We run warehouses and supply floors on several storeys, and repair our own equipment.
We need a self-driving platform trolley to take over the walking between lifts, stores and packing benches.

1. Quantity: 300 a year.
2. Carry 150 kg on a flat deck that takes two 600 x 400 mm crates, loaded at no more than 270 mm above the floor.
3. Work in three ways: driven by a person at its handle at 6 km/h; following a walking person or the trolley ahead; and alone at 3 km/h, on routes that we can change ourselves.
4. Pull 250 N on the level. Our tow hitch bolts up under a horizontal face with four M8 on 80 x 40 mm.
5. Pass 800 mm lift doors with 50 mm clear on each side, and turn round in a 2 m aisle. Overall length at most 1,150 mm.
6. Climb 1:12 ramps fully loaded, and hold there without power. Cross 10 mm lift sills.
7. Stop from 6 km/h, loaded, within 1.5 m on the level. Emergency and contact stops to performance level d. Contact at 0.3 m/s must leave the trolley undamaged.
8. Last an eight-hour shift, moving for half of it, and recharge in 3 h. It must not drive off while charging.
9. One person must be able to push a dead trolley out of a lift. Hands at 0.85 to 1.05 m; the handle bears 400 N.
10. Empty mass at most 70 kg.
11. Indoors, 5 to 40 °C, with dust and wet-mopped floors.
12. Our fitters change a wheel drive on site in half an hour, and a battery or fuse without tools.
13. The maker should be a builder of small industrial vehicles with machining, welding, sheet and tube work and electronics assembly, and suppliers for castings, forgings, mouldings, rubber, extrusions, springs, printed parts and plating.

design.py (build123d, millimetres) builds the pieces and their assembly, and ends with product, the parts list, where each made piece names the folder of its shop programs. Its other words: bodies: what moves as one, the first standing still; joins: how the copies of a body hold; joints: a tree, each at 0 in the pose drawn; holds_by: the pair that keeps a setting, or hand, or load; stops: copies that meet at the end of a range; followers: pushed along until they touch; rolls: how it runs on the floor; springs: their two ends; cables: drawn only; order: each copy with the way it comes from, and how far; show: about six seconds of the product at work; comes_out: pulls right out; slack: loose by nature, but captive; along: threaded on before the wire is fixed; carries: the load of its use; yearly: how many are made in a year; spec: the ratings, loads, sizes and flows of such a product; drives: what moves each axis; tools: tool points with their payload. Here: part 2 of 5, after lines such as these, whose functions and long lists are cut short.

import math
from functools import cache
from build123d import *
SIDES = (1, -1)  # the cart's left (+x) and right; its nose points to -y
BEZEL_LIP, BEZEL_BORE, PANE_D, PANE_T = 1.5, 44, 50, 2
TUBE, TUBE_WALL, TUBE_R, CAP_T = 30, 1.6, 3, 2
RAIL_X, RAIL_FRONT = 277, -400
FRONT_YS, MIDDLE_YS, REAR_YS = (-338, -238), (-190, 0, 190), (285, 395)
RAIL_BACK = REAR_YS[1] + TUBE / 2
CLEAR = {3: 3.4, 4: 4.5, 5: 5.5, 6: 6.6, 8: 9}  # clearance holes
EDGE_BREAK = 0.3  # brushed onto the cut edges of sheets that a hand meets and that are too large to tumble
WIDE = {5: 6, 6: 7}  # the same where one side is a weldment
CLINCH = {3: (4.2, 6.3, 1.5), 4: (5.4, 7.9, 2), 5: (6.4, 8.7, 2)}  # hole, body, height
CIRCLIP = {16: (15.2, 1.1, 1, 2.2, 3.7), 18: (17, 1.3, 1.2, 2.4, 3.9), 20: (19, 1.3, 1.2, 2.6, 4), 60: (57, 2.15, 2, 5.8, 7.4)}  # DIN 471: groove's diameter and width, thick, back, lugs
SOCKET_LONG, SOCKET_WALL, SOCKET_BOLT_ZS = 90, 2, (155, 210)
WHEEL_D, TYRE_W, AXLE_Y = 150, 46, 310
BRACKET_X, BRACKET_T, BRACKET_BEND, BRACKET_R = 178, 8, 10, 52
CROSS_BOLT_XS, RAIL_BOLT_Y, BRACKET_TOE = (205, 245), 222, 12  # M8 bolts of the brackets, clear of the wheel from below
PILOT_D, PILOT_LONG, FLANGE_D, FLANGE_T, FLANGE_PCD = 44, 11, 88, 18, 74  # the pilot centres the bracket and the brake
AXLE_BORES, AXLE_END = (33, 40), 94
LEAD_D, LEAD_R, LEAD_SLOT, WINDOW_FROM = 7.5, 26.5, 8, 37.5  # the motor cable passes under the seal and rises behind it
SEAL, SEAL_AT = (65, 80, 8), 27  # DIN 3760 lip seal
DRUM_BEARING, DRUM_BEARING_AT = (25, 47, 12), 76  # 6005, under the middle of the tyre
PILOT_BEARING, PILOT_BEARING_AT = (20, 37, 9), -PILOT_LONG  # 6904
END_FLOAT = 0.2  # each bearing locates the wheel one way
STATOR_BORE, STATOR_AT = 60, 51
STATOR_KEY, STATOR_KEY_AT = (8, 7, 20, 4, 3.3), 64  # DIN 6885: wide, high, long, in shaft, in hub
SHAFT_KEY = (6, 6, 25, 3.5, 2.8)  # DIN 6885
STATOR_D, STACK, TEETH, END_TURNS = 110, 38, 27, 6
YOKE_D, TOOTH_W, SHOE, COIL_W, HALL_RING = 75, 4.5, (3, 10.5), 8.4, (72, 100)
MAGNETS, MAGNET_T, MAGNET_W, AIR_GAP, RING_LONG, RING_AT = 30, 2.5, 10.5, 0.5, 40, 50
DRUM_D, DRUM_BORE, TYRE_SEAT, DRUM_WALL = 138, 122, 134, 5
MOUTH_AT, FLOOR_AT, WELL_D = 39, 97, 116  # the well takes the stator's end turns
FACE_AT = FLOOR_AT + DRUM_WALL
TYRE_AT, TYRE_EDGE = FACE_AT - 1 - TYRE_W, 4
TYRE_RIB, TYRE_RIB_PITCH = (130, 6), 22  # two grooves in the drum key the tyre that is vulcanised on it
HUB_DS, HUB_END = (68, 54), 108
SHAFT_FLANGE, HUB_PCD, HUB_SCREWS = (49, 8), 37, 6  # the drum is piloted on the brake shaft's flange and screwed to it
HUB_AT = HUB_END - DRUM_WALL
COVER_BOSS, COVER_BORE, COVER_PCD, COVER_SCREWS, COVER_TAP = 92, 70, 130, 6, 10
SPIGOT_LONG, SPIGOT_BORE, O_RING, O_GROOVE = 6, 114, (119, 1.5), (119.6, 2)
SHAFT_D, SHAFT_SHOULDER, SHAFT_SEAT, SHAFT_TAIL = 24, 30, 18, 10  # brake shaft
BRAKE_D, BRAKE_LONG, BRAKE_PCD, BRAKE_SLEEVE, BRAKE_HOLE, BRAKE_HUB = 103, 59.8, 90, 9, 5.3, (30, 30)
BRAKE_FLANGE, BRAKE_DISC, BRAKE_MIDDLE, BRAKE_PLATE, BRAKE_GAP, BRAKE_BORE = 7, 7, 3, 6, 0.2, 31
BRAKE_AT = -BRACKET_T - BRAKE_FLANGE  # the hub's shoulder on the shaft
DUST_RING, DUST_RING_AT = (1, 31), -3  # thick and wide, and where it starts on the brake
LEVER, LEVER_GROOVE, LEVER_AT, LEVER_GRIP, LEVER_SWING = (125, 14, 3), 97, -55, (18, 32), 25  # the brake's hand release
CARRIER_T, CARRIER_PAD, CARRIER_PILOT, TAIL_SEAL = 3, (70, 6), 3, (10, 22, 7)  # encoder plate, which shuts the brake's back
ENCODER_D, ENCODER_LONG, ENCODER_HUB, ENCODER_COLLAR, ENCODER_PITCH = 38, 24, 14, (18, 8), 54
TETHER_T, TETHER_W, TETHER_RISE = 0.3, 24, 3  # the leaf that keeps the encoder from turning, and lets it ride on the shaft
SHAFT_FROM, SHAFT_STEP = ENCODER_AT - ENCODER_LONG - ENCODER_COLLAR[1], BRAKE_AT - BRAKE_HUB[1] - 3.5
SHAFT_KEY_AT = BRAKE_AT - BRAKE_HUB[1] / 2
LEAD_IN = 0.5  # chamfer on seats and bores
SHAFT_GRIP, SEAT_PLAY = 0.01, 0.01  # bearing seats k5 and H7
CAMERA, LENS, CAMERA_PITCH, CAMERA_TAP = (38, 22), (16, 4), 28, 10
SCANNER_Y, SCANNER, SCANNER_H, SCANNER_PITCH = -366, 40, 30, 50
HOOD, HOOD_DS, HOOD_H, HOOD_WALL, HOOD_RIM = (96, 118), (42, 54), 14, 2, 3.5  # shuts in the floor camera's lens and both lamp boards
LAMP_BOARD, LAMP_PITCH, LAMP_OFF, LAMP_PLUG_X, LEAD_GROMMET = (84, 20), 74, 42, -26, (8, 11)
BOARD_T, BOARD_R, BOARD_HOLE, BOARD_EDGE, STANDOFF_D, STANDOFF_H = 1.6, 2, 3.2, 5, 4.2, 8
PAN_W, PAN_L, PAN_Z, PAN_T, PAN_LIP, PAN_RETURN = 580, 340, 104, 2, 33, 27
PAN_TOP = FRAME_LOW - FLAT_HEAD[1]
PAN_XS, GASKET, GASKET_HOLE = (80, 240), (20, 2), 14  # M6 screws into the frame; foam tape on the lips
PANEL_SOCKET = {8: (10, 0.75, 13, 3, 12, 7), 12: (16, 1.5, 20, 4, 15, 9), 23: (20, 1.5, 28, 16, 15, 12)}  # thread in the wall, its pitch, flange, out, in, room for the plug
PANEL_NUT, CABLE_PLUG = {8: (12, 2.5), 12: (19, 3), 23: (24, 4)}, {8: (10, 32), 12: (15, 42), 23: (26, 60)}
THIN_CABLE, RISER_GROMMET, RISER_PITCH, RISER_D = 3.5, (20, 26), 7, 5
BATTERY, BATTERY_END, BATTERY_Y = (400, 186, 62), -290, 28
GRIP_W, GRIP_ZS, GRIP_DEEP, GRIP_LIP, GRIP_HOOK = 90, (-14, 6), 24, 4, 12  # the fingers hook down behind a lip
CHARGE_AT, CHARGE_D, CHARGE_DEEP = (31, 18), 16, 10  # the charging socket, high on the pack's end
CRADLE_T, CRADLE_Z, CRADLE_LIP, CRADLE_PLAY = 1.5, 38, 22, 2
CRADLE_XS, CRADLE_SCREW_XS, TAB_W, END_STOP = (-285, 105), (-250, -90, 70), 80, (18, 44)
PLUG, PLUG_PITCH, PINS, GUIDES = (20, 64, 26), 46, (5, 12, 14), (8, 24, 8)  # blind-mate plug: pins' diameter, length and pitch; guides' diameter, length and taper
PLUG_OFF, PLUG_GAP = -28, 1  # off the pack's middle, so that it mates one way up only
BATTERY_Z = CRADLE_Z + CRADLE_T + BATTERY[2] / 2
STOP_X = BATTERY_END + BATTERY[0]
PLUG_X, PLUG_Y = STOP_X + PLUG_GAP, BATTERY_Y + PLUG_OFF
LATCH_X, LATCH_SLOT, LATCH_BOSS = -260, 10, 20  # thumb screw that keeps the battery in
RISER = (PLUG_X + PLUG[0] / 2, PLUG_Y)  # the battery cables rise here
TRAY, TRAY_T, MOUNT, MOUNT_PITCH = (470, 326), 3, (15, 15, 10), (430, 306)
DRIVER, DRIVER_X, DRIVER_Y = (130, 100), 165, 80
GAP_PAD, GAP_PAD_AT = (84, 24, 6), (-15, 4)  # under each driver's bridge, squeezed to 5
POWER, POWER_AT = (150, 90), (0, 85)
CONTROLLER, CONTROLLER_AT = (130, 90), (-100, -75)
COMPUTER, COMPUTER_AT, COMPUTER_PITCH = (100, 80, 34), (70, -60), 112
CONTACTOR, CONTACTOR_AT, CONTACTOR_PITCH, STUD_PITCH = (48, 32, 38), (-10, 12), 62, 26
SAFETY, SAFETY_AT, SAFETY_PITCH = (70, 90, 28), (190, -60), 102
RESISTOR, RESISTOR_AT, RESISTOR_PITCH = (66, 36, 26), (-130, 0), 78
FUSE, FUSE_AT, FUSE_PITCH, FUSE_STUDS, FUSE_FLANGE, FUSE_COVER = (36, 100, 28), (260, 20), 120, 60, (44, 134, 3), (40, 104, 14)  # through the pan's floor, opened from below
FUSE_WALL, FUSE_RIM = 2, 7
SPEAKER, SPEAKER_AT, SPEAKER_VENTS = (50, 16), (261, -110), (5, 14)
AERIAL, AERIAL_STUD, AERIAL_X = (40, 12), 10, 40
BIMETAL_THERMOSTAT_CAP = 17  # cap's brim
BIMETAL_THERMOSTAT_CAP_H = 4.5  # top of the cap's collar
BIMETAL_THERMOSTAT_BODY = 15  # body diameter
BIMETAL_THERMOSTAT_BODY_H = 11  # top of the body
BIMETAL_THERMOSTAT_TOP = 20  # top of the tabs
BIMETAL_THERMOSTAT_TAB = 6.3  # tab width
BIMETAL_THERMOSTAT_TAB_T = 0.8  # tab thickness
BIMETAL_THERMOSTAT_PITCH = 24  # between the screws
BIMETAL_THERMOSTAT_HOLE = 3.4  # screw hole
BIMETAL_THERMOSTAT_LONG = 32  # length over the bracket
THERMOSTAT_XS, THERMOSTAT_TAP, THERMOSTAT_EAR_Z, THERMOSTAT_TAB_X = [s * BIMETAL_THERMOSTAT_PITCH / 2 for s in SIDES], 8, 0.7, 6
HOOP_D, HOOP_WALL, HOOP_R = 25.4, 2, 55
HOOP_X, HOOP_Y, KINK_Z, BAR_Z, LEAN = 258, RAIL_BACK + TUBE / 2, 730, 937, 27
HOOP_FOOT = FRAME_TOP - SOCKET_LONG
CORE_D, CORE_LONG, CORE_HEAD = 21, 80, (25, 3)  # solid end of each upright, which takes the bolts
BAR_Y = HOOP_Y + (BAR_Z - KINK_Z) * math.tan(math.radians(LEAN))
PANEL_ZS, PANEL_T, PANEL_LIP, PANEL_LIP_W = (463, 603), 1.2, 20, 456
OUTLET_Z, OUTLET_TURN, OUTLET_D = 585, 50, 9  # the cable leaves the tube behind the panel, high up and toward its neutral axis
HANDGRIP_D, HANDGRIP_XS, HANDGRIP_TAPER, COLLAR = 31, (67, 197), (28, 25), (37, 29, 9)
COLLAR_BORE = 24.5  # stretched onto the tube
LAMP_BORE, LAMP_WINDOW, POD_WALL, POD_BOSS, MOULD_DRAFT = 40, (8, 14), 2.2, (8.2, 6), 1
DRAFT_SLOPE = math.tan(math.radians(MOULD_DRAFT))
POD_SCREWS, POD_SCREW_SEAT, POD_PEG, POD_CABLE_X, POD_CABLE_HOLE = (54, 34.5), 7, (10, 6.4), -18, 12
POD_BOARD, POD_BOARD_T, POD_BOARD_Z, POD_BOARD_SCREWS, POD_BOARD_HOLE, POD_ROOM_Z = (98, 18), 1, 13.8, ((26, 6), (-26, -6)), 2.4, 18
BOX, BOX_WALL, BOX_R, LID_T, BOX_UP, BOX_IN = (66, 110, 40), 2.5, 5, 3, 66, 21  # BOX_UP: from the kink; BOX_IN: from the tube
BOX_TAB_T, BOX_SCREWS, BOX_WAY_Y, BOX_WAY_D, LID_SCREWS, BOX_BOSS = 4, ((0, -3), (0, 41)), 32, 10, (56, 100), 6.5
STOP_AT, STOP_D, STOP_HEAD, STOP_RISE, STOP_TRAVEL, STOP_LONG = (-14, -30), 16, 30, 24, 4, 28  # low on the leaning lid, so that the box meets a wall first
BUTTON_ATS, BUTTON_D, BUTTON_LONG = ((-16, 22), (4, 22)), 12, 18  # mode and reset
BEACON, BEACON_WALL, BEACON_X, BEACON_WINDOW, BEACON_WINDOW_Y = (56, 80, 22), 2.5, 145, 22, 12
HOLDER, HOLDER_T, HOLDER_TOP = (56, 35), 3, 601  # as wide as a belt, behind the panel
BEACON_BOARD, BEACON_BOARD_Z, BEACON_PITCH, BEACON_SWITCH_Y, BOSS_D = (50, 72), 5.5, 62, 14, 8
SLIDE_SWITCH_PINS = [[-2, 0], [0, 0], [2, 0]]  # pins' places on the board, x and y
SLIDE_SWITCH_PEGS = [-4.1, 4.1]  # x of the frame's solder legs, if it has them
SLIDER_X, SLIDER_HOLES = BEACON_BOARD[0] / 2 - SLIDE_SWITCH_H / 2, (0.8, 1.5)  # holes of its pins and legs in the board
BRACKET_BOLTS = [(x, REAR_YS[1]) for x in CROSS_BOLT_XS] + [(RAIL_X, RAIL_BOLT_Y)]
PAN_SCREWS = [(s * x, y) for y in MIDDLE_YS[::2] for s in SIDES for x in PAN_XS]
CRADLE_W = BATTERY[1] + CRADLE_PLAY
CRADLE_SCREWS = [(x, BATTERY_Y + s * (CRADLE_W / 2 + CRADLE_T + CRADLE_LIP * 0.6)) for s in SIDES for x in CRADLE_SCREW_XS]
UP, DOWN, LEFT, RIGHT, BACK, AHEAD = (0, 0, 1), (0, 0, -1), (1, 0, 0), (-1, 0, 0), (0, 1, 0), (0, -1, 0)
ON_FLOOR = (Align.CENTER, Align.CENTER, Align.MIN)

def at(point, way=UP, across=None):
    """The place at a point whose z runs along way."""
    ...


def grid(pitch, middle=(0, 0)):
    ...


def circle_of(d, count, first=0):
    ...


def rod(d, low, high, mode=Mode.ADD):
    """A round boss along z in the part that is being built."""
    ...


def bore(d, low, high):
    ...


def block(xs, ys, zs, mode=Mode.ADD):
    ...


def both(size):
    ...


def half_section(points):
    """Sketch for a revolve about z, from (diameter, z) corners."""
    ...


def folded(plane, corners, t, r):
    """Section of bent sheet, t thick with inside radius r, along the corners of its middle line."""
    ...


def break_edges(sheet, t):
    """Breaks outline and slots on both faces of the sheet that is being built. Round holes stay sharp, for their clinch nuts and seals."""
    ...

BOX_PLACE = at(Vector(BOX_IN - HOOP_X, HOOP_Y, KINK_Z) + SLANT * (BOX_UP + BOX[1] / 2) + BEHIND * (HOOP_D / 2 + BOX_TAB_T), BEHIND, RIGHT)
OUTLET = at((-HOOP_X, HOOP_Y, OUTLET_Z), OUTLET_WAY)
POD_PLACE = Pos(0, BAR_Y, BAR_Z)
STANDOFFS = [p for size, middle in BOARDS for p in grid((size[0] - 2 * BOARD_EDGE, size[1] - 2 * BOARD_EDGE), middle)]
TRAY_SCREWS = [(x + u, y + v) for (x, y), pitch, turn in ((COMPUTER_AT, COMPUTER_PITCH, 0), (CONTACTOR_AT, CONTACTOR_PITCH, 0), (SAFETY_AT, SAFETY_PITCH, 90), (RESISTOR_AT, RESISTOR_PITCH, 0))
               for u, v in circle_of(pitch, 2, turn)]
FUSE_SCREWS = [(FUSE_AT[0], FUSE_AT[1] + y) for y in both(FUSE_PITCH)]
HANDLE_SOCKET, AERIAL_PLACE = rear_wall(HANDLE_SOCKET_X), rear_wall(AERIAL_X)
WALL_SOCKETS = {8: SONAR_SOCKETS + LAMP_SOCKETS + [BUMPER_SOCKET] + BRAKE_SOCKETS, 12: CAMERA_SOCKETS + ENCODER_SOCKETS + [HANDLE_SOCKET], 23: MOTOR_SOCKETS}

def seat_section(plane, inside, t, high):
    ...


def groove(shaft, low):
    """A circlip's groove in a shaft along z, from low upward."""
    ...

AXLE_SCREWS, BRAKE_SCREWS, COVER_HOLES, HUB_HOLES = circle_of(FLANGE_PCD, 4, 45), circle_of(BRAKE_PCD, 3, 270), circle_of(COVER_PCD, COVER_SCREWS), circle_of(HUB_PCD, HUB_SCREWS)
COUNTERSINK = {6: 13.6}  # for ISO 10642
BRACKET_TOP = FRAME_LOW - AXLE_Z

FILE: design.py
def make_left_bracket():
    """Built about the axle: x runs outward from the leg's outer face."""
    top, front, back, edge = BRACKET_TOP, -BRACKET_R, RAIL_BACK - AXLE_Y, RAIL_X + TUBE / 2 - BRACKET_X
    knee, toe = top - 3 * BRACKET_T - 2 * BRACKET_BEND, RAIL_BOLT_Y - BRACKET_TOE - AXLE_Y
    with BuildPart() as bracket:
        extrude(folded(Plane.XZ, [(-BRACKET_T / 2, -BRACKET_R), (-BRACKET_T / 2, top - BRACKET_T / 2), (edge, top - BRACKET_T / 2)], BRACKET_T, BRACKET_BEND), back, both=True)
        with BuildSketch(Plane.YZ):
            with BuildLine():
                foot = CenterArc((0, 0), BRACKET_R, 180, 145)
                Polyline(foot @ 1, (back, knee), (back, top), (front, top), foot @ 0)
            make_face()
        extrude(amount=RAIL_X, both=True, mode=Mode.INTERSECT)
        with BuildSketch(Plane.XY.offset(top)):  # a toe takes the front bolt ahead of the tyre
            Polygon((edge - 2 * TUBE, front), (edge - TUBE, toe), (edge, toe), (edge, front), align=None)
        extrude(amount=-BRACKET_T)
        with Locations(*[(x - BRACKET_X, y - AXLE_Y) for x, y in BRACKET_BOLTS]):
            bore(CLEAR[8], top - 2 * BRACKET_T, top)
        with Locations(at((-BRACKET_T, 0, 0), RIGHT)):
            Hole(PILOT_D / 2, BRACKET_T)
            with Locations(*AXLE_SCREWS):
                CounterSinkHole(CLEAR[6] / 2, COUNTERSINK[6] / 2, BRACKET_T, 90)
            with Locations(*BRAKE_SCREWS):
                Hole(5 / 2, BRACKET_T)  # tapped M5
    return bracket.part


def make_right_bracket():
    with BuildPart() as bracket:
        add(mirror(make_left_bracket(), Plane.YZ, mode=Mode.PRIVATE))
    return bracket.part


def shaft_steps(steps, way):
    """Corners of a shaft from its free end: (diameter, where it starts), each step with a lead-in; way is the direction they run in."""
    corners = []
    for k, (d, z) in enumerate(steps):
        corners += [(steps[k - 1][0], z)] * (k > 0) + [(d - 2 * LEAD_IN, z), (d, z + way * LEAD_IN)]
    return corners


def bore_steps(steps, way):
    """Corners of a bore from its mouth, likewise."""
    corners = []
    for k, (d, z) in enumerate(steps):
        corners += [(steps[k - 1][0], z)] * (k > 0) + [(d + 2 * LEAD_IN, z), (d, z + way * LEAD_IN)]
    return corners


AXLE_NOSE = shaft_steps([(STATOR_BORE - 0.02, AXLE_END), (SEAL[0], STATOR_AT), (FLANGE_D, FLANGE_T)], -1)
AXLE_TAIL = shaft_steps([(PILOT_D - 0.04, -PILOT_LONG), (FLANGE_D, 0)], 1)
NOSE_INSIDE = bore_steps([(DRUM_BEARING[1] + SEAT_PLAY, AXLE_END), (AXLE_BORES[1], DRUM_BEARING_AT - END_FLOAT), (AXLE_BORES[0], FLANGE_T)], -1)
TAIL_INSIDE = bore_steps([(PILOT_BEARING[1] + SEAT_PLAY, PILOT_BEARING_AT), (AXLE_BORES[0], PILOT_BEARING_AT + PILOT_BEARING[2])], 1)
STATOR_END = STATOR_AT + STACK
LEAD_FLOOR, LEAD_END, SLOT_END, WINDOW_ZS = LEAD_R - 2, WINDOW_FROM + 4, FLANGE_T + 1, (WINDOW_FROM + LEAD_SLOT / 2, STATOR_AT - 6)


def keyway(key, shaft, z):
    """A key's seat in the top (+y) of a shaft along z."""
    with BuildSketch(Plane.XZ.offset(key[3] - shaft / 2)) as sketch:
        with Locations((0, z)):
            SlotOverall(key[2], key[0], rotation=90)
    extrude(sketch.sketch, shaft, dir=BACK, mode=Mode.SUBTRACT)


def make_axle():
    with BuildPart() as axle:
        revolve(half_section(AXLE_TAIL + AXLE_NOSE[::-1] + NOSE_INSIDE + TAIL_INSIDE[::-1]), Axis.Z)
        groove(STATOR_BORE, STATOR_END)
        with Locations(*AXLE_SCREWS):
            bore(6, 0, FLANGE_T)  # tapped M6
        with Locations((0, LEAD_R)):
            bore(LEAD_D, 0, LEAD_END)
        with BuildSketch():  # the cable turns up here
            SlotArc(Edge.make_line((0, LEAD_R), (0, FLANGE_D)), LEAD_SLOT)
        extrude(amount=SLOT_END, mode=Mode.SUBTRACT)
        with BuildSketch(Plane.XZ.offset(-LEAD_FLOOR)):  # and rises to the stator here
            SlotArc(Edge.make_line(*[(0, z) for z in WINDOW_ZS]), LEAD_SLOT)
        extrude(amount=-SEAL[0], mode=Mode.SUBTRACT)
        keyway(STATOR_KEY, STATOR_BORE, STATOR_KEY_AT)
    return axle.part


DRUM_FACE = [(HUB_DS[1], HUB_END), (HUB_DS[0], FACE_AT), (TYRE_SEAT - 2, FACE_AT), (TYRE_SEAT, FACE_AT - 1), (TYRE_SEAT, TYRE_AT), (DRUM_D, TYRE_AT)]
DRUM_RIM = [(DRUM_D - 2 * LEAD_IN, MOUTH_AT), (DRUM_D, MOUTH_AT + LEAD_IN)]
DRUM_INSIDE = ([(DRUM_BORE + 2 * LEAD_IN, MOUTH_AT), (DRUM_BORE, MOUTH_AT + 1), (DRUM_BORE, RING_AT + RING_LONG), (WELL_D, RING_AT + RING_LONG), (WELL_D, FLOOR_AT)]
               + bore_steps([(SHAFT_FLANGE[0], FLOOR_AT)], 1) + [(SHAFT_FLANGE[0], HUB_AT)])
TYRE_RIBS = [[TYRE_AT + TYRE_W / 2 + middle + z for z in both(TYRE_RIB[1])] for middle in both(TYRE_RIB_PITCH)]


def hub_keyway(key, shaft, low, high):
    block(both(key[0]), (0, shaft / 2 + key[4]), (low, high), Mode.SUBTRACT)


def tyre_ribs(mode):
    for low, high in TYRE_RIBS:
        revolve(half_section([(TYRE_RIB[0], low), (TYRE_SEAT + 1, low), (TYRE_SEAT + 1, high), (TYRE_RIB[0], high)]), Axis.Z, mode=mode)


def make_wheel_drum():
    with BuildPart() as drum:
        revolve(half_section(DRUM_RIM + DRUM_FACE[::-1] + [(0, HUB_END), (0, HUB_AT)] + DRUM_INSIDE[::-1]), Axis.Z)
        tyre_ribs(Mode.SUBTRACT)
        with Locations(*HUB_HOLES):
            bore(CLEAR[5], HUB_AT, HUB_END)
        with Locations(*COVER_HOLES):
            bore(4, MOUTH_AT, MOUTH_AT + COVER_TAP)  # tapped M4
            bore(3.3, MOUTH_AT, MOUTH_AT + COVER_TAP + 2)
    return drum.part


COVER_AT, O_AT = MOUTH_AT - DRUM_WALL, MOUTH_AT + 2
COVER_BACK = shaft_steps([(COVER_BOSS, SEAL_AT), (DRUM_D, COVER_AT)], 1)
COVER_FRONT = shaft_steps([(DRUM_BORE - 0.05, MOUTH_AT + SPIGOT_LONG), (DRUM_D, MOUTH_AT)], -1)
COVER_INSIDE = [(SPIGOT_BORE, MOUTH_AT + SPIGOT_LONG), (SPIGOT_BORE, MOUTH_AT - 1), (COVER_BORE, MOUTH_AT - 1)]
COVER_SEAT = bore_steps([(SEAL[1], SEAL_AT), (COVER_BORE, SEAL_AT + SEAL[2])], 1)


def make_wheel_cover():
    with BuildPart() as cover:
        revolve(half_section(COVER_BACK + COVER_FRONT[::-1] + COVER_INSIDE + COVER_SEAT[::-1]), Axis.Z)
        revolve(half_section([(O_GROOVE[0], O_AT), (DRUM_D, O_AT), (DRUM_D, O_AT + O_GROOVE[1]), (O_GROOVE[0], O_AT + O_GROOVE[1])]), Axis.Z, mode=Mode.SUBTRACT)
        with Locations(*COVER_HOLES):
            Hole(CLEAR[4] / 2)
    return cover.part


def make_tyre():
    """In its place on the drum."""
    with BuildPart() as tyre:
        rod(WHEEL_D, TYRE_AT, TYRE_AT + TYRE_W)
        fillet(tyre.edges().filter_by(GeomType.CIRCLE), TYRE_EDGE)
        bore(TYRE_SEAT, TYRE_AT, FACE_AT)
        tyre_ribs(Mode.ADD)
    return tyre.part


FLANGE_AT = HUB_AT - SHAFT_FLANGE[1]
SHAFT_INNER = (shaft_steps([(SHAFT_TAIL - 0.02, SHAFT_FROM), (SHAFT_SEAT - 0.02, SHAFT_STEP)], 1)
               + [(SHAFT_SEAT - 0.02, BRAKE_AT), (PILOT_BEARING[0] - 0.4, BRAKE_AT), (PILOT_BEARING[0] + SHAFT_GRIP, BRAKE_AT + 0.7), (PILOT_BEARING[0] + SHAFT_GRIP, PILOT_BEARING_AT + PILOT_BEARING[2])]
               + [(SHAFT_D, PILOT_BEARING_AT + PILOT_BEARING[2]), (SHAFT_D, DRUM_BEARING_AT - 2), (DRUM_BEARING[0] + SHAFT_GRIP, DRUM_BEARING_AT), (DRUM_BEARING[0] + SHAFT_GRIP, DRUM_BEARING_AT + DRUM_BEARING[2])]
               + [(SHAFT_SHOULDER, DRUM_BEARING_AT + DRUM_BEARING[2]), (SHAFT_SHOULDER, FLANGE_AT), (SHAFT_FLANGE[0] - 0.03, FLANGE_AT)])
SHAFT_OUTER = shaft_steps([(SHAFT_FLANGE[0] - 0.03, HUB_AT)], -1)
SHAFT_CLIPS = {SHAFT_SEAT: BRAKE_AT - BRAKE_HUB[1], PILOT_BEARING[0]: PILOT_BEARING_AT}  # the face that each circlip lies against


def make_brake_shaft():
    with BuildPart() as shaft:
        revolve(half_section([(0, SHAFT_FROM)] + SHAFT_INNER + SHAFT_OUTER[::-1] + [(0, HUB_AT)]), Axis.Z)
        for d, face in SHAFT_CLIPS.items():
            groove(d, face - CIRCLIP[d][1])
        keyway(SHAFT_KEY, SHAFT_SEAT, SHAFT_KEY_AT)
        with Locations(*HUB_HOLES):
            bore(5, FLANGE_AT, HUB_AT)  # tapped M5
    return shaft.part


CARRIER_FRONT = shaft_steps([(BRAKE_BORE - 0.05, CARRIER_PILOT), (BRAKE_D, 0)], -1)
CARRIER_BACK = shaft_steps([(CARRIER_PAD[0], -CARRIER_PAD[1]), (BRAKE_D, -CARRIER_T)], 1)
CARRIER_INSIDE = bore_steps([(TAIL_SEAL[1], -CARRIER_PAD[1]), (ENCODER_HUB, TAIL_SEAL[2] - CARRIER_PAD[1])], 1) + [(ENCODER_HUB, CARRIER_PILOT)]
TETHER_SCREWS = circle_of(ENCODER_PITCH, 2)


def make_encoder_plate():
    """From the brake's back."""
    with BuildPart() as plate:
        revolve(half_section(CARRIER_BACK + CARRIER_FRONT[::-1] + CARRIER_INSIDE[::-1]), Axis.Z)
        with Locations(*BRAKE_SCREWS):
            Hole(CLEAR[5] / 2)
        with Locations(*TETHER_SCREWS):
            Hole(3 / 2)  # tapped M3
    return plate.part


def make_stator_core():
    with BuildPart() as core:
        with BuildSketch():  # laminations
            with PolarLocations(STATOR_D / 2, TEETH):
                Rectangle(STATOR_D - YOKE_D + 2, TOOTH_W)
                Rectangle(2 * SHOE[0], SHOE[1])
            Circle(STATOR_D / 2, mode=Mode.INTERSECT)
            Circle(YOKE_D / 2)
            Circle(STATOR_BORE / 2, mode=Mode.SUBTRACT)
        extrude(amount=STACK)
        hub_keyway(STATOR_KEY, STATOR_BORE, 0, STACK)
    return core.part


def make_stator_winding():
    inner, outer = YOKE_D / 2 + 0.5, STATOR_D / 2 - SHOE[0] - 0.5
    with BuildPart() as coil:
        with BuildSketch(Plane.YZ.offset(inner)):
            with Locations((0, STACK / 2)):
                RectangleRounded(COIL_W, STACK + 2 * END_TURNS, 3.5)
                Rectangle(TOOTH_W, STACK, mode=Mode.SUBTRACT)
        extrude(amount=outer - inner)
    with BuildPart() as winding:
        with PolarLocations(0, TEETH):
            add(coil.part)
        revolve(half_section([(2 * inner - 5, 1 - END_TURNS), (2 * inner + 3, 1 - END_TURNS), (2 * inner + 3, -2), (2 * inner - 5, -2)]), Axis.Z)  # links between the coils
    return winding.part


def make_hall_board():
    """On the stator's end turns; the motor cable is soldered to it."""
    with BuildPart() as board:
        with BuildSketch():
            Circle(HALL_RING[1] / 2)
            Circle(HALL_RING[0] / 2, mode=Mode.SUBTRACT)
            Rectangle(STATOR_D, STATOR_D, align=(Align.CENTER, Align.MIN), mode=Mode.INTERSECT)
        extrude(amount=-BOARD_T)
    return board.part


def make_magnet_rotor():
    face = STATOR_D / 2 + AIR_GAP
    with BuildPart() as rotor:
        with BuildSketch():
            Circle(DRUM_BORE / 2 - 0.03)
            Circle(face + MAGNET_T, mode=Mode.SUBTRACT)
            with PolarLocations(face + MAGNET_T / 2, MAGNETS):
                Rectangle(MAGNET_T, MAGNET_W)
        extrude(amount=RING_LONG)
        chamfer(rotor.edges().filter_by(GeomType.CIRCLE).group_by(SortBy.RADIUS)[-1], LEAD_IN)
    return rotor.part


def bearing_ring(size, inner):
    d, outside, wide = size
    split = d + 0.32 * (outside - d)
    low, high = (d, split) if inner else (split + 0.1, outside)
    with BuildPart() as ring:
        rod(high, 0, wide)
        Hole(low / 2)
        chamfer(ring.edges().filter_by(GeomType.CIRCLE).group_by(SortBy.RADIUS)[0 if inner else -1], 0.3)
    return ring.part


def lip_seal(size):
    d, outside, wide = size
    with BuildPart() as seal:
        revolve(half_section([(d + 2, 0), (outside, 0), (outside, wide - LEAD_IN), (outside - 1, wide), (outside - 3, wide), (outside - 3, 1.5), (d + 4, 1.5), (d + 5, 5.5), (d + 1, 5.5), (d, 4.5)]), Axis.Z)
    return seal.part


def make_o_ring():
    with BuildPart() as ring:
        Torus((O_GROOVE[0] + DRUM_BORE) / 4, O_RING[1] / 2)
    return ring.part


def circlip(shaft):
    d, _, thick, back, lug = CIRCLIP[shaft]
    with BuildPart() as clip:
        with BuildSketch():
            with Locations((0, back / 4)):
                Circle(d / 2 + 0.75 * back)
            with PolarLocations(d / 2 + lug / 2 - 0.2, 2, 270 - math.degrees(1.9 * lug / d), 4 * math.degrees(1.9 * lug / d)):
                Circle(lug / 2 + 0.2)
                Circle(lug / 5, mode=Mode.SUBTRACT)
            Circle(d / 2, mode=Mode.SUBTRACT)
            Rectangle(lug, d, align=(Align.CENTER, Align.MAX), mode=Mode.SUBTRACT)
        extrude(amount=thick)
    return clip.part


def parallel_key(key):
    with BuildPart() as part:
        with BuildSketch():
            SlotOverall(key[2], key[0])
        extrude(amount=key[1])
    return part.part


def make_brake_body():
    """Flange, middle plate, armature and coil body of the spring-applied brake, from its mounting face down; the coil holds it open."""
    middle = -BRAKE_FLANGE - BRAKE_DISC - BRAKE_GAP
    plate = middle - BRAKE_MIDDLE - BRAKE_DISC - BRAKE_GAP
    with BuildPart() as body:
        rod(BRAKE_D, -BRAKE_LONG, plate - BRAKE_PLATE)
        chamfer(body.edges().group_by(Axis.Z)[0], 0.8)
        bore(BRAKE_D, LEVER_AT - 0.1, LEVER_AT + LEVER[2] + 0.1)
        rod(LEVER_GROOVE, LEVER_AT - 0.1, LEVER_AT + LEVER[2] + 0.1)
        rod(BRAKE_D - 1, plate - BRAKE_PLATE, plate)
        rod(BRAKE_D - 1, middle - BRAKE_MIDDLE, middle)
        rod(BRAKE_D, -BRAKE_FLANGE, 0)
        with Locations(*BRAKE_SCREWS):
            rod(BRAKE_SLEEVE, plate - BRAKE_PLATE, 0)
            Hole(BRAKE_HOLE / 2)
        Hole(BRAKE_BORE / 2)
        bore(PILOT_D, 2 - BRAKE_FLANGE, 0)
    return body.part


def make_brake_rotor():
    with BuildPart() as rotor:
        with Locations((0, 0, 0), (0, 0, -BRAKE_DISC - BRAKE_GAP - BRAKE_MIDDLE)):
            rod(BRAKE_PCD - BRAKE_SLEEVE - 2, -BRAKE_DISC - BRAKE_GAP / 2, -BRAKE_GAP / 2)
        rod(BRAKE_HUB[0], -BRAKE_HUB[1], 0)
        Hole(SHAFT_SEAT / 2)
        chamfer(rotor.edges().filter_by(GeomType.CIRCLE).group_by(SortBy.RADIUS)[0], 0.3)
        hub_keyway(SHAFT_KEY, SHAFT_SEAT, -BRAKE_HUB[1], 0)
    return rotor.part


def make_brake_lever():
    """A cam ring with an arm along x: pulled down, it draws the armature off and latches."""
    reach, wide, thick = LEVER
    with BuildPart() as lever:
        with BuildSketch():
            Circle(BRAKE_D / 2 + DUST_RING[0])
            Rectangle(reach - LEVER_GRIP[1], wide, align=(Align.MIN, Align.CENTER))
            Circle(LEVER_GROOVE / 2 + 0.1, mode=Mode.SUBTRACT)
        extrude(amount=thick / 2, both=True)
    return lever.part


def make_lever_grip():
    with BuildPart() as grip:
        rod(LEVER_GRIP[0], -LEVER_GRIP[1], 0)
        fillet(grip.edges().group_by(Axis.Z)[-1], 6)
    return grip.part


def make_encoder_body():
    with BuildPart() as body:
        rod(ENCODER_D, -ENCODER_LONG, 0)
        chamfer(body.edges().group_by(Axis.Z)[0], 1.5)
        Hole(ENCODER_HUB / 2 + 0.05)
    return body.part


def make_encoder_tether():
    foot, knee, t = ENCODER_PITCH / 2 + 4, ENCODER_D / 2 + 2, TETHER_T
    half = [(knee, t / 2), (knee, TETHER_RISE - t / 2), (foot, TETHER_RISE - t / 2)]
    with BuildPart() as tether:
        extrude(folded(Plane.XZ, [(-x, z) for x, z in half[::-1]] + half, t, 2 * t), TETHER_W / 2, both=True)
        Hole(ENCODER_COLLAR[0] / 2)
        with Locations(*TETHER_SCREWS):
            Hole(CLEAR[3] / 2)
    return tether.part


def make_encoder_hub():
    with BuildPart() as hub:
        rod(ENCODER_HUB, -ENCODER_LONG - 1, -1)
        rod(ENCODER_COLLAR[0], -ENCODER_LONG - ENCODER_COLLAR[1], -ENCODER_LONG - 0.1)
        Hole(SHAFT_TAIL / 2)
        with Locations(at((0, 0, -ENCODER_LONG - ENCODER_COLLAR[1] / 2), AHEAD)):
            bore(3, 0, ENCODER_COLLAR[0])  # tapped M3
    return hub.part


# ---------------------------------------------------------------- sensors

def make_camera():
    with BuildPart() as camera:
        block(both(CAMERA[0]), both(CAMERA[0]), (-CAMERA[1], 0))
        fillet(camera.edges().filter_by(Axis.Z), 4)
        rod(LENS[0], 0, LENS[1])
        bore(LENS[0] - 5, LENS[1] - 0.6, LENS[1])
        with GridLocations(CAMERA_PITCH, 0, 2, 1):
            bore(3, -CAMERA_TAP, 0)  # tapped M3
    return camera.part


HOOD_PANE = (HOOD[0] - HOOD_RIM - 0.5, HOOD[1] - HOOD_RIM - 0.5)

def make_camera_hood():
    """A rim round the lamp boards, and a cone on two ribs that keeps their light out of the lens."""
    (top, mouth), deep = HOOD_DS, HOOD_H - PANE_T
    with BuildPart() as hood:
        with BuildSketch():
            RectangleRounded(*HOOD, 6)
            RectangleRounded(HOOD[0] - 2 * HOOD_RIM, HOOD[1] - 2 * HOOD_RIM, 6 - HOOD_RIM, mode=Mode.SUBTRACT)
        extrude(amount=HOOD_H)
        with BuildSketch(Plane.XY.offset(deep)):
            RectangleRounded(HOOD_PANE[0] + 0.5, HOOD_PANE[1] + 0.5, 4.25)
        extrude(amount=PANE_T, mode=Mode.SUBTRACT)
        block(both(HOOD[0] - HOOD_RIM), both(2 * HOOD_WALL), (0, deep))
        revolve(half_section([(0, 0), (top, 0), (mouth, deep), (0, deep)]), Axis.Z)
        revolve(half_section([(0, HOOD_WALL), (top - 2 * HOOD_WALL, HOOD_WALL), (mouth - 2 * HOOD_WALL, deep), (0, deep)]), Axis.Z, mode=Mode.SUBTRACT)
        Hole(LENS[0] / 2 + 0.3)
        with GridLocations(CAMERA_PITCH, 0, 2, 1):
            Hole(CLEAR[3] / 2)
    return hood.part


def make_hood_pane():
    with BuildPart() as pane:
        with BuildSketch():
            RectangleRounded(*HOOD_PANE, 4)
        extrude(amount=PANE_T)
    return pane.part


def make_scanner():
    with BuildPart() as scanner:
        with BuildSketch():
            RectangleRounded(SCANNER + 20, 16, 4)
        extrude(amount=3)
        with BuildSketch():
            RectangleRounded(SCANNER, SCANNER, 6)
        extrude(amount=SCANNER_H / 2)
        rod(SCANNER - 3, 0, SCANNER_H)
        fillet(scanner.edges().group_by(Axis.Z)[-1], 3)
        with GridLocations(SCANNER_PITCH, 0, 2, 1):
            Hole(CLEAR[3] / 2)
    return scanner.part


def bare_board(size, holes, t=BOARD_T, hole=BOARD_HOLE):
    with BuildPart() as board:
        with BuildSketch():
            RectangleRounded(*size, BOARD_R)
            with Locations(*holes):
                Circle(hole / 2, mode=Mode.SUBTRACT)
        extrude(amount=t)
    return board.part


def corner_holes(size):
    return grid((size[0] - 2 * BOARD_EDGE, size[1] - 2 * BOARD_EDGE))


LAMP_HOLES, BEACON_HOLES = [(x, 0) for x in both(LAMP_PITCH)], [(0, y) for y in both(BEACON_PITCH)]


def make_lamp_board():
    return bare_board(LAMP_BOARD, LAMP_HOLES)


def make_driver_board():
    return bare_board(DRIVER, corner_holes(DRIVER))


def make_power_board():
    return bare_board(POWER, corner_holes(POWER))


def make_controller_board():
    return bare_board(CONTROLLER, corner_holes(CONTROLLER))


def make_handle_board():
    return bare_board(POD_BOARD, POD_BOARD_SCREWS, POD_BOARD_T, POD_BOARD_HOLE)


def make_beacon_board():
    with BuildPart() as board:
        add(bare_board(BEACON_BOARD, BEACON_HOLES))
        for ys, d in zip(([x for x, _ in SLIDE_SWITCH_PINS], SLIDE_SWITCH_PEGS), SLIDER_HOLES):
            with Locations(*[(SLIDER_X, BEACON_SWITCH_Y + y) for y in ys]):
                Hole(d / 2)
    return board.part


# ---------------------------------------------------------------- belly pan, battery and tray

def make_belly_pan(brushed=True):
    """Its four corners and their reliefs are welded shut; the seams aren't drawn"""
    x, y, low, top = PAN_W / 2 - PAN_T / 2, PAN_L / 2 - PAN_T / 2, PAN_Z + PAN_T / 2, PAN_TOP - PAN_T / 2
    lip, turned_in, short, relief = PAN_L / 2 + PAN_LIP, PAN_W / 2 - PAN_RETURN, PAN_T + 0.2, 2.5 * PAN_T
    with BuildPart() as end:
        extrude(folded(Plane.XZ, [(PAN_W / 2 - relief, low), (x, low), (x, top), (turned_in, top)], PAN_T, PAN_T), PAN_L / 2 - short, both=True)
        with GridLocations(PAN_W, PAN_L, 2, 2):
            block(both(4 * relief), both(2 * relief), (0, PAN_Z + relief), Mode.SUBTRACT)
    with BuildPart() as pan:
        extrude(folded(Plane.YZ, [(-lip, top), (-y, top), (-y, low), (y, low), (y, top), (lip, top)], PAN_T, PAN_T), PAN_W / 2 - short, both=True)
        with GridLocations(PAN_W, 0, 2, 1):
            block(both(2 * relief), both(2 * PAN_L), (0, PAN_Z + relief), Mode.SUBTRACT)
        with PolarLocations(0, 2):
            add(end.part)
        for places, d in (([Pos(*p, top) for p in PAN_SCREWS], WIDE[6]), *[(places, PANEL_SOCKET[size][0] + 0.2) for size, places in WALL_SOCKETS.items()], ([AERIAL_PLACE], AERIAL_STUD + 0.5),
                          ([Pos(*RISER, low)], RISER_GROMMET[0]), ([Pos(*p, low) for p in CRADLE_SCREWS], CLINCH[5][0]), ([Pos(*p, low) for p in FUSE_SCREWS], CLINCH[4][0]),
                          ([Pos(*p, low) for p in grid(MOUNT_PITCH)], CLEAR[4]), ([Pos(*SPEAKER_AT, low) * Pos(*p) for p in [(0, 0)] + circle_of(2 * SPEAKER_VENTS[1], 8)], SPEAKER_VENTS[0])):
            with Locations(*places):
                bore(d, -2 * PAN_T, 2 * PAN_T)
        with BuildSketch(Plane.XY.offset(PAN_Z)):
            with Locations(FUSE_AT):
                RectangleRounded(FUSE[0] + 0.5, FUSE[1] + 0.5, 4)
        extrude(amount=PAN_T, mode=Mode.SUBTRACT)
        if brushed:
            break_edges(pan, PAN_T)
            chamfer(pan.edges().filter_by(lambda edge: edge.is_closed and math.isclose(2 * edge.radius, SPEAKER_VENTS[0])), EDGE_BREAK)  # the vents stay open
    return pan.part


def make_pan_gasket():
    """At its free thickness."""
    wide, thick = GASKET
    middle = (2 * RAIL_X, 2 * MIDDLE_YS[2])
    with BuildPart() as gasket:
        with BuildSketch():
            Rectangle(middle[0] + wide, middle[1] + wide)
            Rectangle(middle[0] - wide, middle[1] - wide, mode=Mode.SUBTRACT)
            with Locations(*PAN_SCREWS):
                Circle(GASKET_HOLE / 2, mode=Mode.SUBTRACT)
        extrude(amount=thick)
    return gasket.part


@cache
def panel_socket(size):
    """The wall's outside at z = 0; a rubber ring under the flange seals it."""
    shank, _, flange, out, inside, room = PANEL_SOCKET[size]
    with BuildPart() as socket:
        revolve(half_section([(0, -inside), (shank - 1, -inside), (shank, LEAD_IN - inside), (shank, 0), (flange, 0), (flange, out - LEAD_IN), (flange - 1, out), (size, out), (size, out - room), (0, out - room)]), Axis.Z)
    return socket.part


@cache
def cable_plug(size):
    """Screwed home in its socket, whose face is at z = 0."""
    (d, long), reach = CABLE_PLUG[size], PANEL_SOCKET[size][5] - 1
    with BuildPart() as plug:
        revolve(half_section([(0, -reach), (size - 1, -reach), (size, LEAD_IN - reach), (size, 0), (d, 0), (d, long / 4), (d - 2, long / 4), (d - 2, long / 4 + 1), (d - 0.5, long / 4 + 1), (d - 0.5, 0.7 * long), (0.6 * d, long), (0, long)]), Axis.Z)
    return plug.part


def make_battery_cradle(brushed=True):
    y, low, top = CRADLE_W / 2 + CRADLE_T / 2, CRADLE_Z + CRADLE_T / 2, PAN_Z - CRADLE_T / 2
    lip, tab, stop = CRADLE_W / 2 + CRADLE_T + CRADLE_LIP, PLUG_X + PLUG[0] + CRADLE_T / 2, STOP_X + CRADLE_T / 2
    with BuildPart() as cradle:
        extrude(folded(Plane.YZ.offset(CRADLE_XS[0]), [(-lip, top), (-y, top), (-y, low), (y, low), (y, top), (lip, top)], CRADLE_T, CRADLE_T), CRADLE_XS[1] - CRADLE_XS[0], dir=LEFT)
        extrude(folded(Plane.XZ.offset(-PLUG_OFF), [(CRADLE_XS[1], low), (tab, low), (tab, BATTERY_Z + PLUG[2])], CRADLE_T, CRADLE_T), TAB_W / 2, both=True)
        for s in SIDES:  # the pack stops on these, not on its plug
            extrude(folded(Plane.XY.offset(BATTERY_Z), [(CRADLE_XS[1], s * y), (stop, s * y), (stop, s * (y - END_STOP[0]))], CRADLE_T, CRADLE_T), END_STOP[1] / 2, both=True)
        for places, d in (([Pos(x, y - BATTERY_Y, top) for x, y in CRADLE_SCREWS], CLEAR[5]), ([at((tab, PLUG_OFF + v, BATTERY_Z), LEFT) for v in both(PLUG_PITCH)], CLEAR[4])):
            with Locations(*places):
                bore(d, -CRADLE_T, CRADLE_T)
        with BuildSketch(Plane.XZ.offset(y)):
            with Locations((LATCH_X, BATTERY_Z)):
                SlotOverall(LATCH_SLOT, WIDE[6] + 0.5)
        extrude(amount=CRADLE_T, both=True, mode=Mode.SUBTRACT)
        if brushed:
            break_edges(cradle, CRADLE_T)
    return cradle.part


def make_battery():
    """From its outer end along x."""
    with BuildPart() as pack:
        block((0, BATTERY[0]), both(BATTERY[1]), both(BATTERY[2]))
        fillet(pack.edges().filter_by(Axis.X), 3)
        chamfer(pack.faces().sort_by(Axis.X)[-1].edges(), 1.5)
        block((0, GRIP_DEEP), both(GRIP_W), GRIP_ZS, Mode.SUBTRACT)
        block((GRIP_LIP, GRIP_DEEP), both(GRIP_W), (GRIP_ZS[0] - GRIP_HOOK, GRIP_ZS[0]), Mode.SUBTRACT)
        with Locations(at((0, *CHARGE_AT), RIGHT)):
            bore(CHARGE_D, -CHARGE_DEEP, 0)
        for pitch, d, long in ((PINS[2], PINS[0], PINS[1]), (PLUG_PITCH, GUIDES[0] + 0.2, GUIDES[1])):
            with Locations(*[at((BATTERY[0], PLUG_OFF + y, 0), LEFT) for y in both(pitch)]):
                CounterSinkHole(d / 2, d / 2 + 1, long + 2, 90)
        with Locations(at((LATCH_X - BATTERY_END, -BATTERY[1] / 2, 0), AHEAD)):  # the thumb screw draws this boss against the cradle's wall, which leaves the pack in the middle
            Cone(LATCH_BOSS / 2 + 3, LATCH_BOSS / 2, CRADLE_PLAY / 2, align=ON_FLOOR)
            bore(6, -12, CRADLE_PLAY)  # tapped M6
    return pack.part


def make_battery_plug():
    """Its tapered guide pins find the pack before the contacts do; pins and contacts float in the housing, which isn't drawn"""
    d, long, taper = GUIDES
    with BuildPart() as plug:
        block((0, PLUG[0]), both(PLUG[1]), both(PLUG[2]))
        fillet(plug.edges().filter_by(Axis.X), 3)
        with Locations(*[at((0, y, 0), RIGHT) for y in both(PINS[2])]):
            rod(PINS[0], 0, PINS[1])
        chamfer(plug.edges().group_by(Axis.X)[0], 1)
        with Locations(*[at((0, y, 0), RIGHT) for y in both(PLUG_PITCH)]):
            rod(d, 0, long - taper)
            with Locations((0, 0, long - taper)):
                Cone(d / 2, 1, taper, align=ON_FLOOR)
        with Locations(*[at((PLUG[0], y, 0), LEFT) for y in both(PLUG_PITCH)]):
            bore(4, -10, 0)  # tapped M4
    return plug.part


def make_tray():
    with BuildPart() as tray:
        with BuildSketch():
            RectangleRounded(*TRAY, 8)
            for points, d in ((STANDOFFS, STANDOFF_D), (TRAY_SCREWS, CLINCH[4][0]), (grid(MOUNT_PITCH), CLEAR[4]), ([RISER], RISER_GROMMET[1])):
                with Locations(*points):
                    Circle(d / 2, mode=Mode.SUBTRACT)
        extrude(amount=TRAY_T)
    return tray.part


def make_tray_mount():
    d, high, stud = MOUNT
    with BuildPart() as mount:
        rod(d, 0, high)
        rod(4, -stud, high + stud)
    return mount.part


def foot(long, wide, pitch, turn=0):
    """The screwed-down foot of a unit on the tray."""
    with BuildSketch() as sketch:
        RectangleRounded(long, wide, 4, rotation=turn)
        with Locations(*circle_of(pitch, 2, turn)):
            Circle(CLEAR[4] / 2, mode=Mode.SUBTRACT)
    return sketch.sketch


FOOT_T, STUD_H = 2, 9


def make_computer():
    long, wide, high = COMPUTER
    with BuildPart() as computer:
        block(both(long), both(wide), (0, high))
        fillet(computer.edges().filter_by(Axis.Z), 3)
        with Locations((0, 0, high)):
            with GridLocations(8, 0, 11, 1):
                Box(5, wide, 20, mode=Mode.SUBTRACT)  # cooling fins
        extrude(foot(COMPUTER_PITCH + 12, 30, COMPUTER_PITCH), FOOT_T)
    return computer.part


def make_contactor():
    with BuildPart() as contactor:
        block(both(CONTACTOR[0]), both(CONTACTOR[1]), (0, CONTACTOR[2]))
        fillet(contactor.edges().filter_by(Axis.Z), 5)
        extrude(foot(CONTACTOR_PITCH + 12, 18, CONTACTOR_PITCH), FOOT_T)
        with GridLocations(STUD_PITCH, 0, 2, 1):
            rod(11, CONTACTOR[2], CONTACTOR[2] + 5)
            rod(6, CONTACTOR[2], CONTACTOR[2] + STUD_H)
    return contactor.part


def make_safety_controller():
    with BuildPart() as unit:
        block(both(SAFETY[0]), both(SAFETY[1]), (0, SAFETY[2]))
        fillet(unit.edges().filter_by(Axis.Z), 2)
        extrude(foot(SAFETY_PITCH + 12, 30, SAFETY_PITCH, 90), FOOT_T)
        with Locations((0, 0, SAFETY[2])):
            with GridLocations(SAFETY[0] - 20, 5, 2, 12):
                Box(6, 3.5, 4, mode=Mode.SUBTRACT)  # spring clamps
    return unit.part


def make_braking_resistor():
    long, wide, high = RESISTOR
    with BuildPart() as resistor:
        block(both(long), both(wide), (0, high))
        with Locations((0, 0, high)):
            with GridLocations(0, wide - 10, 1, 2):
                Box(long - 16, 3, 8, mode=Mode.SUBTRACT)  # cooling fins
            with GridLocations(BIMETAL_THERMOSTAT_PITCH, 0, 2, 1):
                bore(3, -THERMOSTAT_TAP, 0)  # tapped M3
        extrude(foot(RESISTOR_PITCH + 12, wide, RESISTOR_PITCH), FOOT_T)
    return resistor.part


def make_bimetal_thermostat_body():
    with BuildPart() as body:
        with Locations((0, 0, 0.6)):
            Cylinder(BIMETAL_THERMOSTAT_BODY / 2 - 0.5, BIMETAL_THERMOSTAT_BODY_H - 0.6, align=(Align.CENTER, Align.CENTER, Align.MIN))
        with Locations((0, 0, BIMETAL_THERMOSTAT_CAP_H)):
            Cylinder(BIMETAL_THERMOSTAT_BODY / 2, BIMETAL_THERMOSTAT_BODY_H - BIMETAL_THERMOSTAT_CAP_H, align=(Align.CENTER, Align.CENTER, Align.MIN))
        fillet(body.edges().group_by(Axis.Z)[-1], 0.4)
        with Locations((0, 0, BIMETAL_THERMOSTAT_BODY_H)):
            Box(1.6, BIMETAL_THERMOSTAT_BODY - 2, 3, align=(Align.CENTER, Align.CENTER, Align.CENTER))  # the rib between the tabs
    return body.part


def make_bimetal_thermostat_cap():
    with BuildPart() as cap:
        Cylinder(BIMETAL_THERMOSTAT_CAP / 2, 1.5, align=(Align.CENTER, Align.CENTER, Align.MIN))
        fillet(cap.edges().group_by(Axis.Z)[0], 0.5)
        Cylinder(BIMETAL_THERMOSTAT_BODY / 2 - 0.1, BIMETAL_THERMOSTAT_CAP_H, align=(Align.CENTER, Align.CENTER, Align.MIN))  # the collar, crimped on the body
        with Locations((0, 0, 0.6)):
            Cylinder(BIMETAL_THERMOSTAT_BODY / 2 - 0.5, BIMETAL_THERMOSTAT_CAP_H, align=(Align.CENTER, Align.CENTER, Align.MIN), mode=Mode.SUBTRACT)
    return cap.part


def make_bimetal_thermostat_bracket():
    a, b, c = BIMETAL_THERMOSTAT_CAP / 2 + 0.1, BIMETAL_THERMOSTAT_CAP / 2 + 0.3, BIMETAL_THERMOSTAT_LONG / 2
    with BuildPart() as bracket:
        with BuildSketch(Plane.XZ):  # seen from the side: the ring lies on the brim, the ears step down to the surface
            with BuildLine():
                Polyline((-c, 0.1), (-b, 0.1), (-a, 1.5), (a, 1.5), (b, 0.1), (c, 0.1), (c, 0.7), (b + 0.45, 0.7), (a + 0.45, 2.1), (-a - 0.45, 2.1), (-b - 0.45, 0.7), (-c, 0.7), close=True)
            make_face()
        extrude(amount=15, both=True)
        with BuildSketch():
            with BuildSketch(mode=Mode.PRIVATE) as rounds:
                Circle(BIMETAL_THERMOSTAT_CAP / 2 + 1.6)
                with Locations((-BIMETAL_THERMOSTAT_PITCH / 2, 0), (BIMETAL_THERMOSTAT_PITCH / 2, 0)):
                    Circle((BIMETAL_THERMOSTAT_LONG - BIMETAL_THERMOSTAT_PITCH) / 2)
            make_hull(rounds.sketch.edges())
            Circle(BIMETAL_THERMOSTAT_BODY / 2 + 0.1, mode=Mode.SUBTRACT)
            with Locations((-BIMETAL_THERMOSTAT_PITCH / 2, 0), (BIMETAL_THERMOSTAT_PITCH / 2, 0)):
                Circle(BIMETAL_THERMOSTAT_HOLE / 2, mode=Mode.SUBTRACT)
        extrude(amount=5, mode=Mode.INTERSECT)
    return bracket.part


def make_bimetal_thermostat_tabs():
    with BuildPart() as tabs:
        for s in (-1, 1):
            with Locations((s * 3.9, 0, BIMETAL_THERMOSTAT_BODY_H + BIMETAL_THERMOSTAT_TAB_T / 2)):
                Box(5, BIMETAL_THERMOSTAT_TAB, BIMETAL_THERMOSTAT_TAB_T)
            with Locations((s * 3.4, 0, BIMETAL_THERMOSTAT_BODY_H)):
                Cylinder(1.5, 1.5, align=(Align.CENTER, Align.CENTER, Align.MIN))  # rivet
            with Locations((s * (6.4 - BIMETAL_THERMOSTAT_TAB_T / 2), 0, BIMETAL_THERMOSTAT_BODY_H)):
                Box(BIMETAL_THERMOSTAT_TAB_T, BIMETAL_THERMOSTAT_TAB, BIMETAL_THERMOSTAT_TOP - BIMETAL_THERMOSTAT_BODY_H, align=(Align.CENTER, Align.CENTER, Align.MIN))
            with Locations(Location((s * 6, 0, BIMETAL_THERMOSTAT_TOP - 4), (0, 90, 0))):
                Cylinder(0.9, 3, mode=Mode.SUBTRACT)  # the receptacle snaps in this hole
        chamfer(tabs.edges().group_by(Axis.Z)[-1].filter_by(Axis.X), 1)
    return tabs.part


def make_gap_pad():
    """At its free thickness."""
    with BuildPart() as pad:
        Box(*GAP_PAD, align=ON_FLOOR)
    return pad.part


def make_fuse_holder():
    """From the pan's underside: the studs stand inside, the fuses are drawn from below."""
    with BuildPart() as holder:
        block(both(FUSE[0]), both(FUSE[1]), (0, FUSE[2]))
        fillet(holder.edges().filter_by(Axis.Z), 4)
        extrude(foot(FUSE_FLANGE[1], FUSE_FLANGE[0], FUSE_PITCH, 90), -FUSE_FLANGE[2])
        for less, mode in ((2 * FUSE_WALL + 0.2, Mode.ADD), (4 * FUSE_WALL, Mode.SUBTRACT)):  # the rim that the cover snaps onto
            block(both(FUSE_COVER[0] - less), both(FUSE_COVER[1] - less), (-FUSE_FLANGE[2] - FUSE_RIM, -FUSE_FLANGE[2]), mode)
        block(both(9), both(30), (-FUSE_FLANGE[2] - 9, 0))  # the main fuse
        with GridLocations(0, FUSE_STUDS, 1, 2):
            Box(4, 11, 2 * (FUSE_FLANGE[2] + 6))  # those of the logic and the brakes
            rod(11, FUSE[2], FUSE[2] + 5)
            rod(5, FUSE[2], FUSE[2] + STUD_H)
    return holder.part


def make_fuse_cover():
    wide, long, high = FUSE_COVER
    with BuildPart() as cover:
        block(both(wide), both(long), (-high, 0))
        fillet(cover.edges().filter_by(Axis.Z), FUSE_WALL)
        block(both(wide - 2 * FUSE_WALL), both(long - 2 * FUSE_WALL), (FUSE_WALL - high, 0), Mode.SUBTRACT)
    return cover.part


def make_speaker():
    d, high = SPEAKER
    with BuildPart() as speaker:
        revolve(half_section([(0, 5), (d - 6, 1), (d - 6, 0), (d, 0), (d, 2), (d - 11, high / 2), (d / 2, high / 2), (d / 2, high), (0, high)]), Axis.Z)
    return speaker.part


def make_aerial():
    with BuildPart() as aerial:
        rod(AERIAL[0], 0, AERIAL[1])
        fillet(aerial.edges().group_by(Axis.Z)[-1], 6)
        rod(AERIAL_STUD, -8, 0)
    return aerial.part


def grommet(size, panel, cable, ways=((0, 0),)):
    hole, flange = size
    with BuildPart() as part:
        revolve(half_section([(0, -panel - 2), (hole - 1, -panel - 2), (1.08 * hole, -panel), (hole, -panel), (hole, 0), (flange, 0), (flange - 2, 2), (0, 2)]), Axis.Z)
        with Locations(*ways):
            Hole(cable / 2)
    return part.part


# ---------------------------------------------------------------- handle

HOOP_BOLTS = [at((s * HOOP_X, 0, z), (-s, 0, 0)) for s in SIDES for z in SOCKET_BOLT_ZS]
HOOP_OPENINGS = ([(Pos(0, -HOOP_Y, 0) * place, d) for place, d in
                  [(OUTLET, OUTLET_D), (POD_PLACE * Pos(POD_CABLE_X, 0, 0), POD_CABLE_HOLE), (POD_PLACE * Rot(180, 0, 0), POD_PEG[0] + 0.5)]
                  + [(BOX_PLACE * Pos(BOX_IN, y, -HOOP_D / 2 - BOX_TAB_T), BOX_WAY_D) for y in both(2 * BOX_WAY_Y)]])


def make_hoop():
    side = [(0, HOOP_FOOT), (0, KINK_Z), (BAR_Y - HOOP_Y, BAR_Z)]
    with BuildPart() as hoop:
        with BuildLine() as path:
            FilletPolyline(*[(HOOP_X, y, z) for y, z in side], *[(-HOOP_X, y, z) for y, z in side[::-1]], radius=HOOP_R)
        with BuildSketch(Plane((HOOP_X, 0, HOOP_FOOT))):
            Circle(HOOP_D / 2)
            Circle(HOOP_D / 2 - HOOP_WALL, mode=Mode.SUBTRACT)
        sweep(path=path.wire())
        with Locations(*HOOP_BOLTS):
            bore(CLEAR[8], 0, HOOP_D)
        for place, d in HOOP_OPENINGS:
            with Locations(place):
                bore(d, 0, HOOP_D)
    return hoop.part


CORE_PROFILE = [(CORE_D - 2, CORE_LONG), (CORE_D, CORE_LONG - 1), (CORE_D, 0), (CORE_HEAD[0], 0), (CORE_HEAD[0], -CORE_HEAD[1])]
CORE_HOLES = [at((0, 0, z - HOOP_FOOT), LEFT) for z in SOCKET_BOLT_ZS]


def make_hoop_core():
    with BuildPart() as core:
        revolve(half_section([(0, CORE_LONG), *CORE_PROFILE, (0, -CORE_HEAD[1])]), Axis.Z)
        with Locations(*CORE_HOLES):
            bore(8, -CORE_D, CORE_D)  # tapped M8
    return core.part


BEACON_Y = PANEL_LIP + HOLDER_T  # the beacon's back, behind the uprights' middle


def make_cross_panel(brushed=True):
    low, top = PANEL_ZS[0] + PANEL_T / 2, PANEL_ZS[1] - PANEL_T / 2
    lip = PANEL_LIP - PANEL_T / 2
    with BuildPart() as panel:
        extrude(folded(Plane.YZ, [(lip, low), (0, low), (0, top), (lip, top)], PANEL_T, PANEL_T), PANEL_LIP_W / 2, both=True)
        block(both(2 * HOOP_X - HOOP_D), both(PANEL_T), (PANEL_ZS[0] + 3 * PANEL_T, PANEL_ZS[1] - 3 * PANEL_T))
        with Locations((BEACON_X, 0, top)):  # the beacon's clip drops through here
            block(both(HOLDER[0] + 2), (4 * PANEL_T, PANEL_LIP), both(2 * PANEL_T), Mode.SUBTRACT)
        if brushed:
            break_edges(panel, PANEL_T)
    return panel.part


def make_beacon_holder():
    """From its face, which the beacon's back lies on, to the panel."""
    with BuildPart() as holder:
        extrude(seat_section(Plane.XZ, HOLDER[0] - 2 * HOLDER_T, HOLDER_T, BEACON_Y - PANEL_T / 2), HOLDER[1] / 2, both=True)
    return holder.part


def make_handgrip():
    """Slit along its underside, and wrapped round the bar."""
    (inner, outer), (tip, taper) = HANDGRIP_XS, HANDGRIP_TAPER
    with BuildPart() as grip:
        with BuildSketch(Plane.XZ) as section:
            with BuildLine():
                blend = TangentArc((HANDGRIP_D / 2, outer - taper), (tip / 2, outer), tangent=(0, 1))  # its outer end runs out toward the bar
                Polyline(blend @ 1, (0, outer), (0, inner), (HANDGRIP_D / 2, inner), blend @ 0)
            make_face()
            fillet(section.vertices().group_by(Axis.Y)[0].sort_by(Axis.X)[-1], 2)
        revolve(axis=Axis.Z)
        bore(HOOP_D + 0.1, *HANDGRIP_XS)
        block(both(0.4), (-HANDGRIP_D, 0), HANDGRIP_XS, Mode.SUBTRACT)
    return grip.part


def make_deck_collar():
    foot, top, high = COLLAR
    with BuildPart() as collar:
        revolve(half_section([(COLLAR_BORE, 0), (foot, 0), (foot, high / 3), (top, high), (COLLAR_BORE, high)]), Axis.Z)
    return collar.part


BOX_WAYS = [(BOX_IN, y) for y in both(2 * BOX_WAY_Y)]


def make_box_tab():
    with BuildPart() as tab:
        with BuildSketch():
            RectangleRounded(BOX[0] - 4, BOX[1] - 4, BOX_R)
        extrude(amount=BOX_TAB_T)
        with Locations(*BOX_SCREWS):
            Hole(4 / 2)  # tapped M4
        with Locations(*BOX_WAYS):
            Hole(BOX_WAY_D / 2)
    return tab.part


TAPPING_PILOT = {2.2: 1.7, 2.9: 2.3}
LID_HOLES = ((grid(LID_SCREWS), CLEAR[3]), ([STOP_AT], STOP_D + 0.3), (BUTTON_ATS, BUTTON_D + 0.3))


def drafted(size, r, wide_z, narrow_z, mode=Mode.ADD, blend=0):
    """A rounded block that has this size at wide_z and narrows by the mould's draft; blend rounds its narrow end."""
    with BuildPart(mode=Mode.PRIVATE) as body:
        with BuildSketch():
            RectangleRounded(*size[:2], r)
        extrude(amount=abs(narrow_z - wide_z), taper=MOULD_DRAFT)
        if blend:
            fillet(body.edges().group_by(Axis.Z)[-1], blend)
    with Locations(at((0, 0, wide_z), UP if narrow_z > wide_z else DOWN)):
        add(body.part, mode=mode)


def peg(d, tip_z, root_z, mode=Mode.ADD):
    """A round boss or cored hole, d at its tip, with the mould's draft."""
    root = d + 2 * abs(root_z - tip_z) * DRAFT_SLOPE
    revolve(half_section([(0, tip_z), (d, tip_z), (root, root_z), (0, root_z)]), Axis.Z, mode=mode)


def pegs(points, d, tip_z, root_z, mode=Mode.ADD):
    with BuildPart(mode=Mode.PRIVATE) as single:
        peg(d, tip_z, root_z)
    with Locations(*points):
        add(single.part, mode=mode)
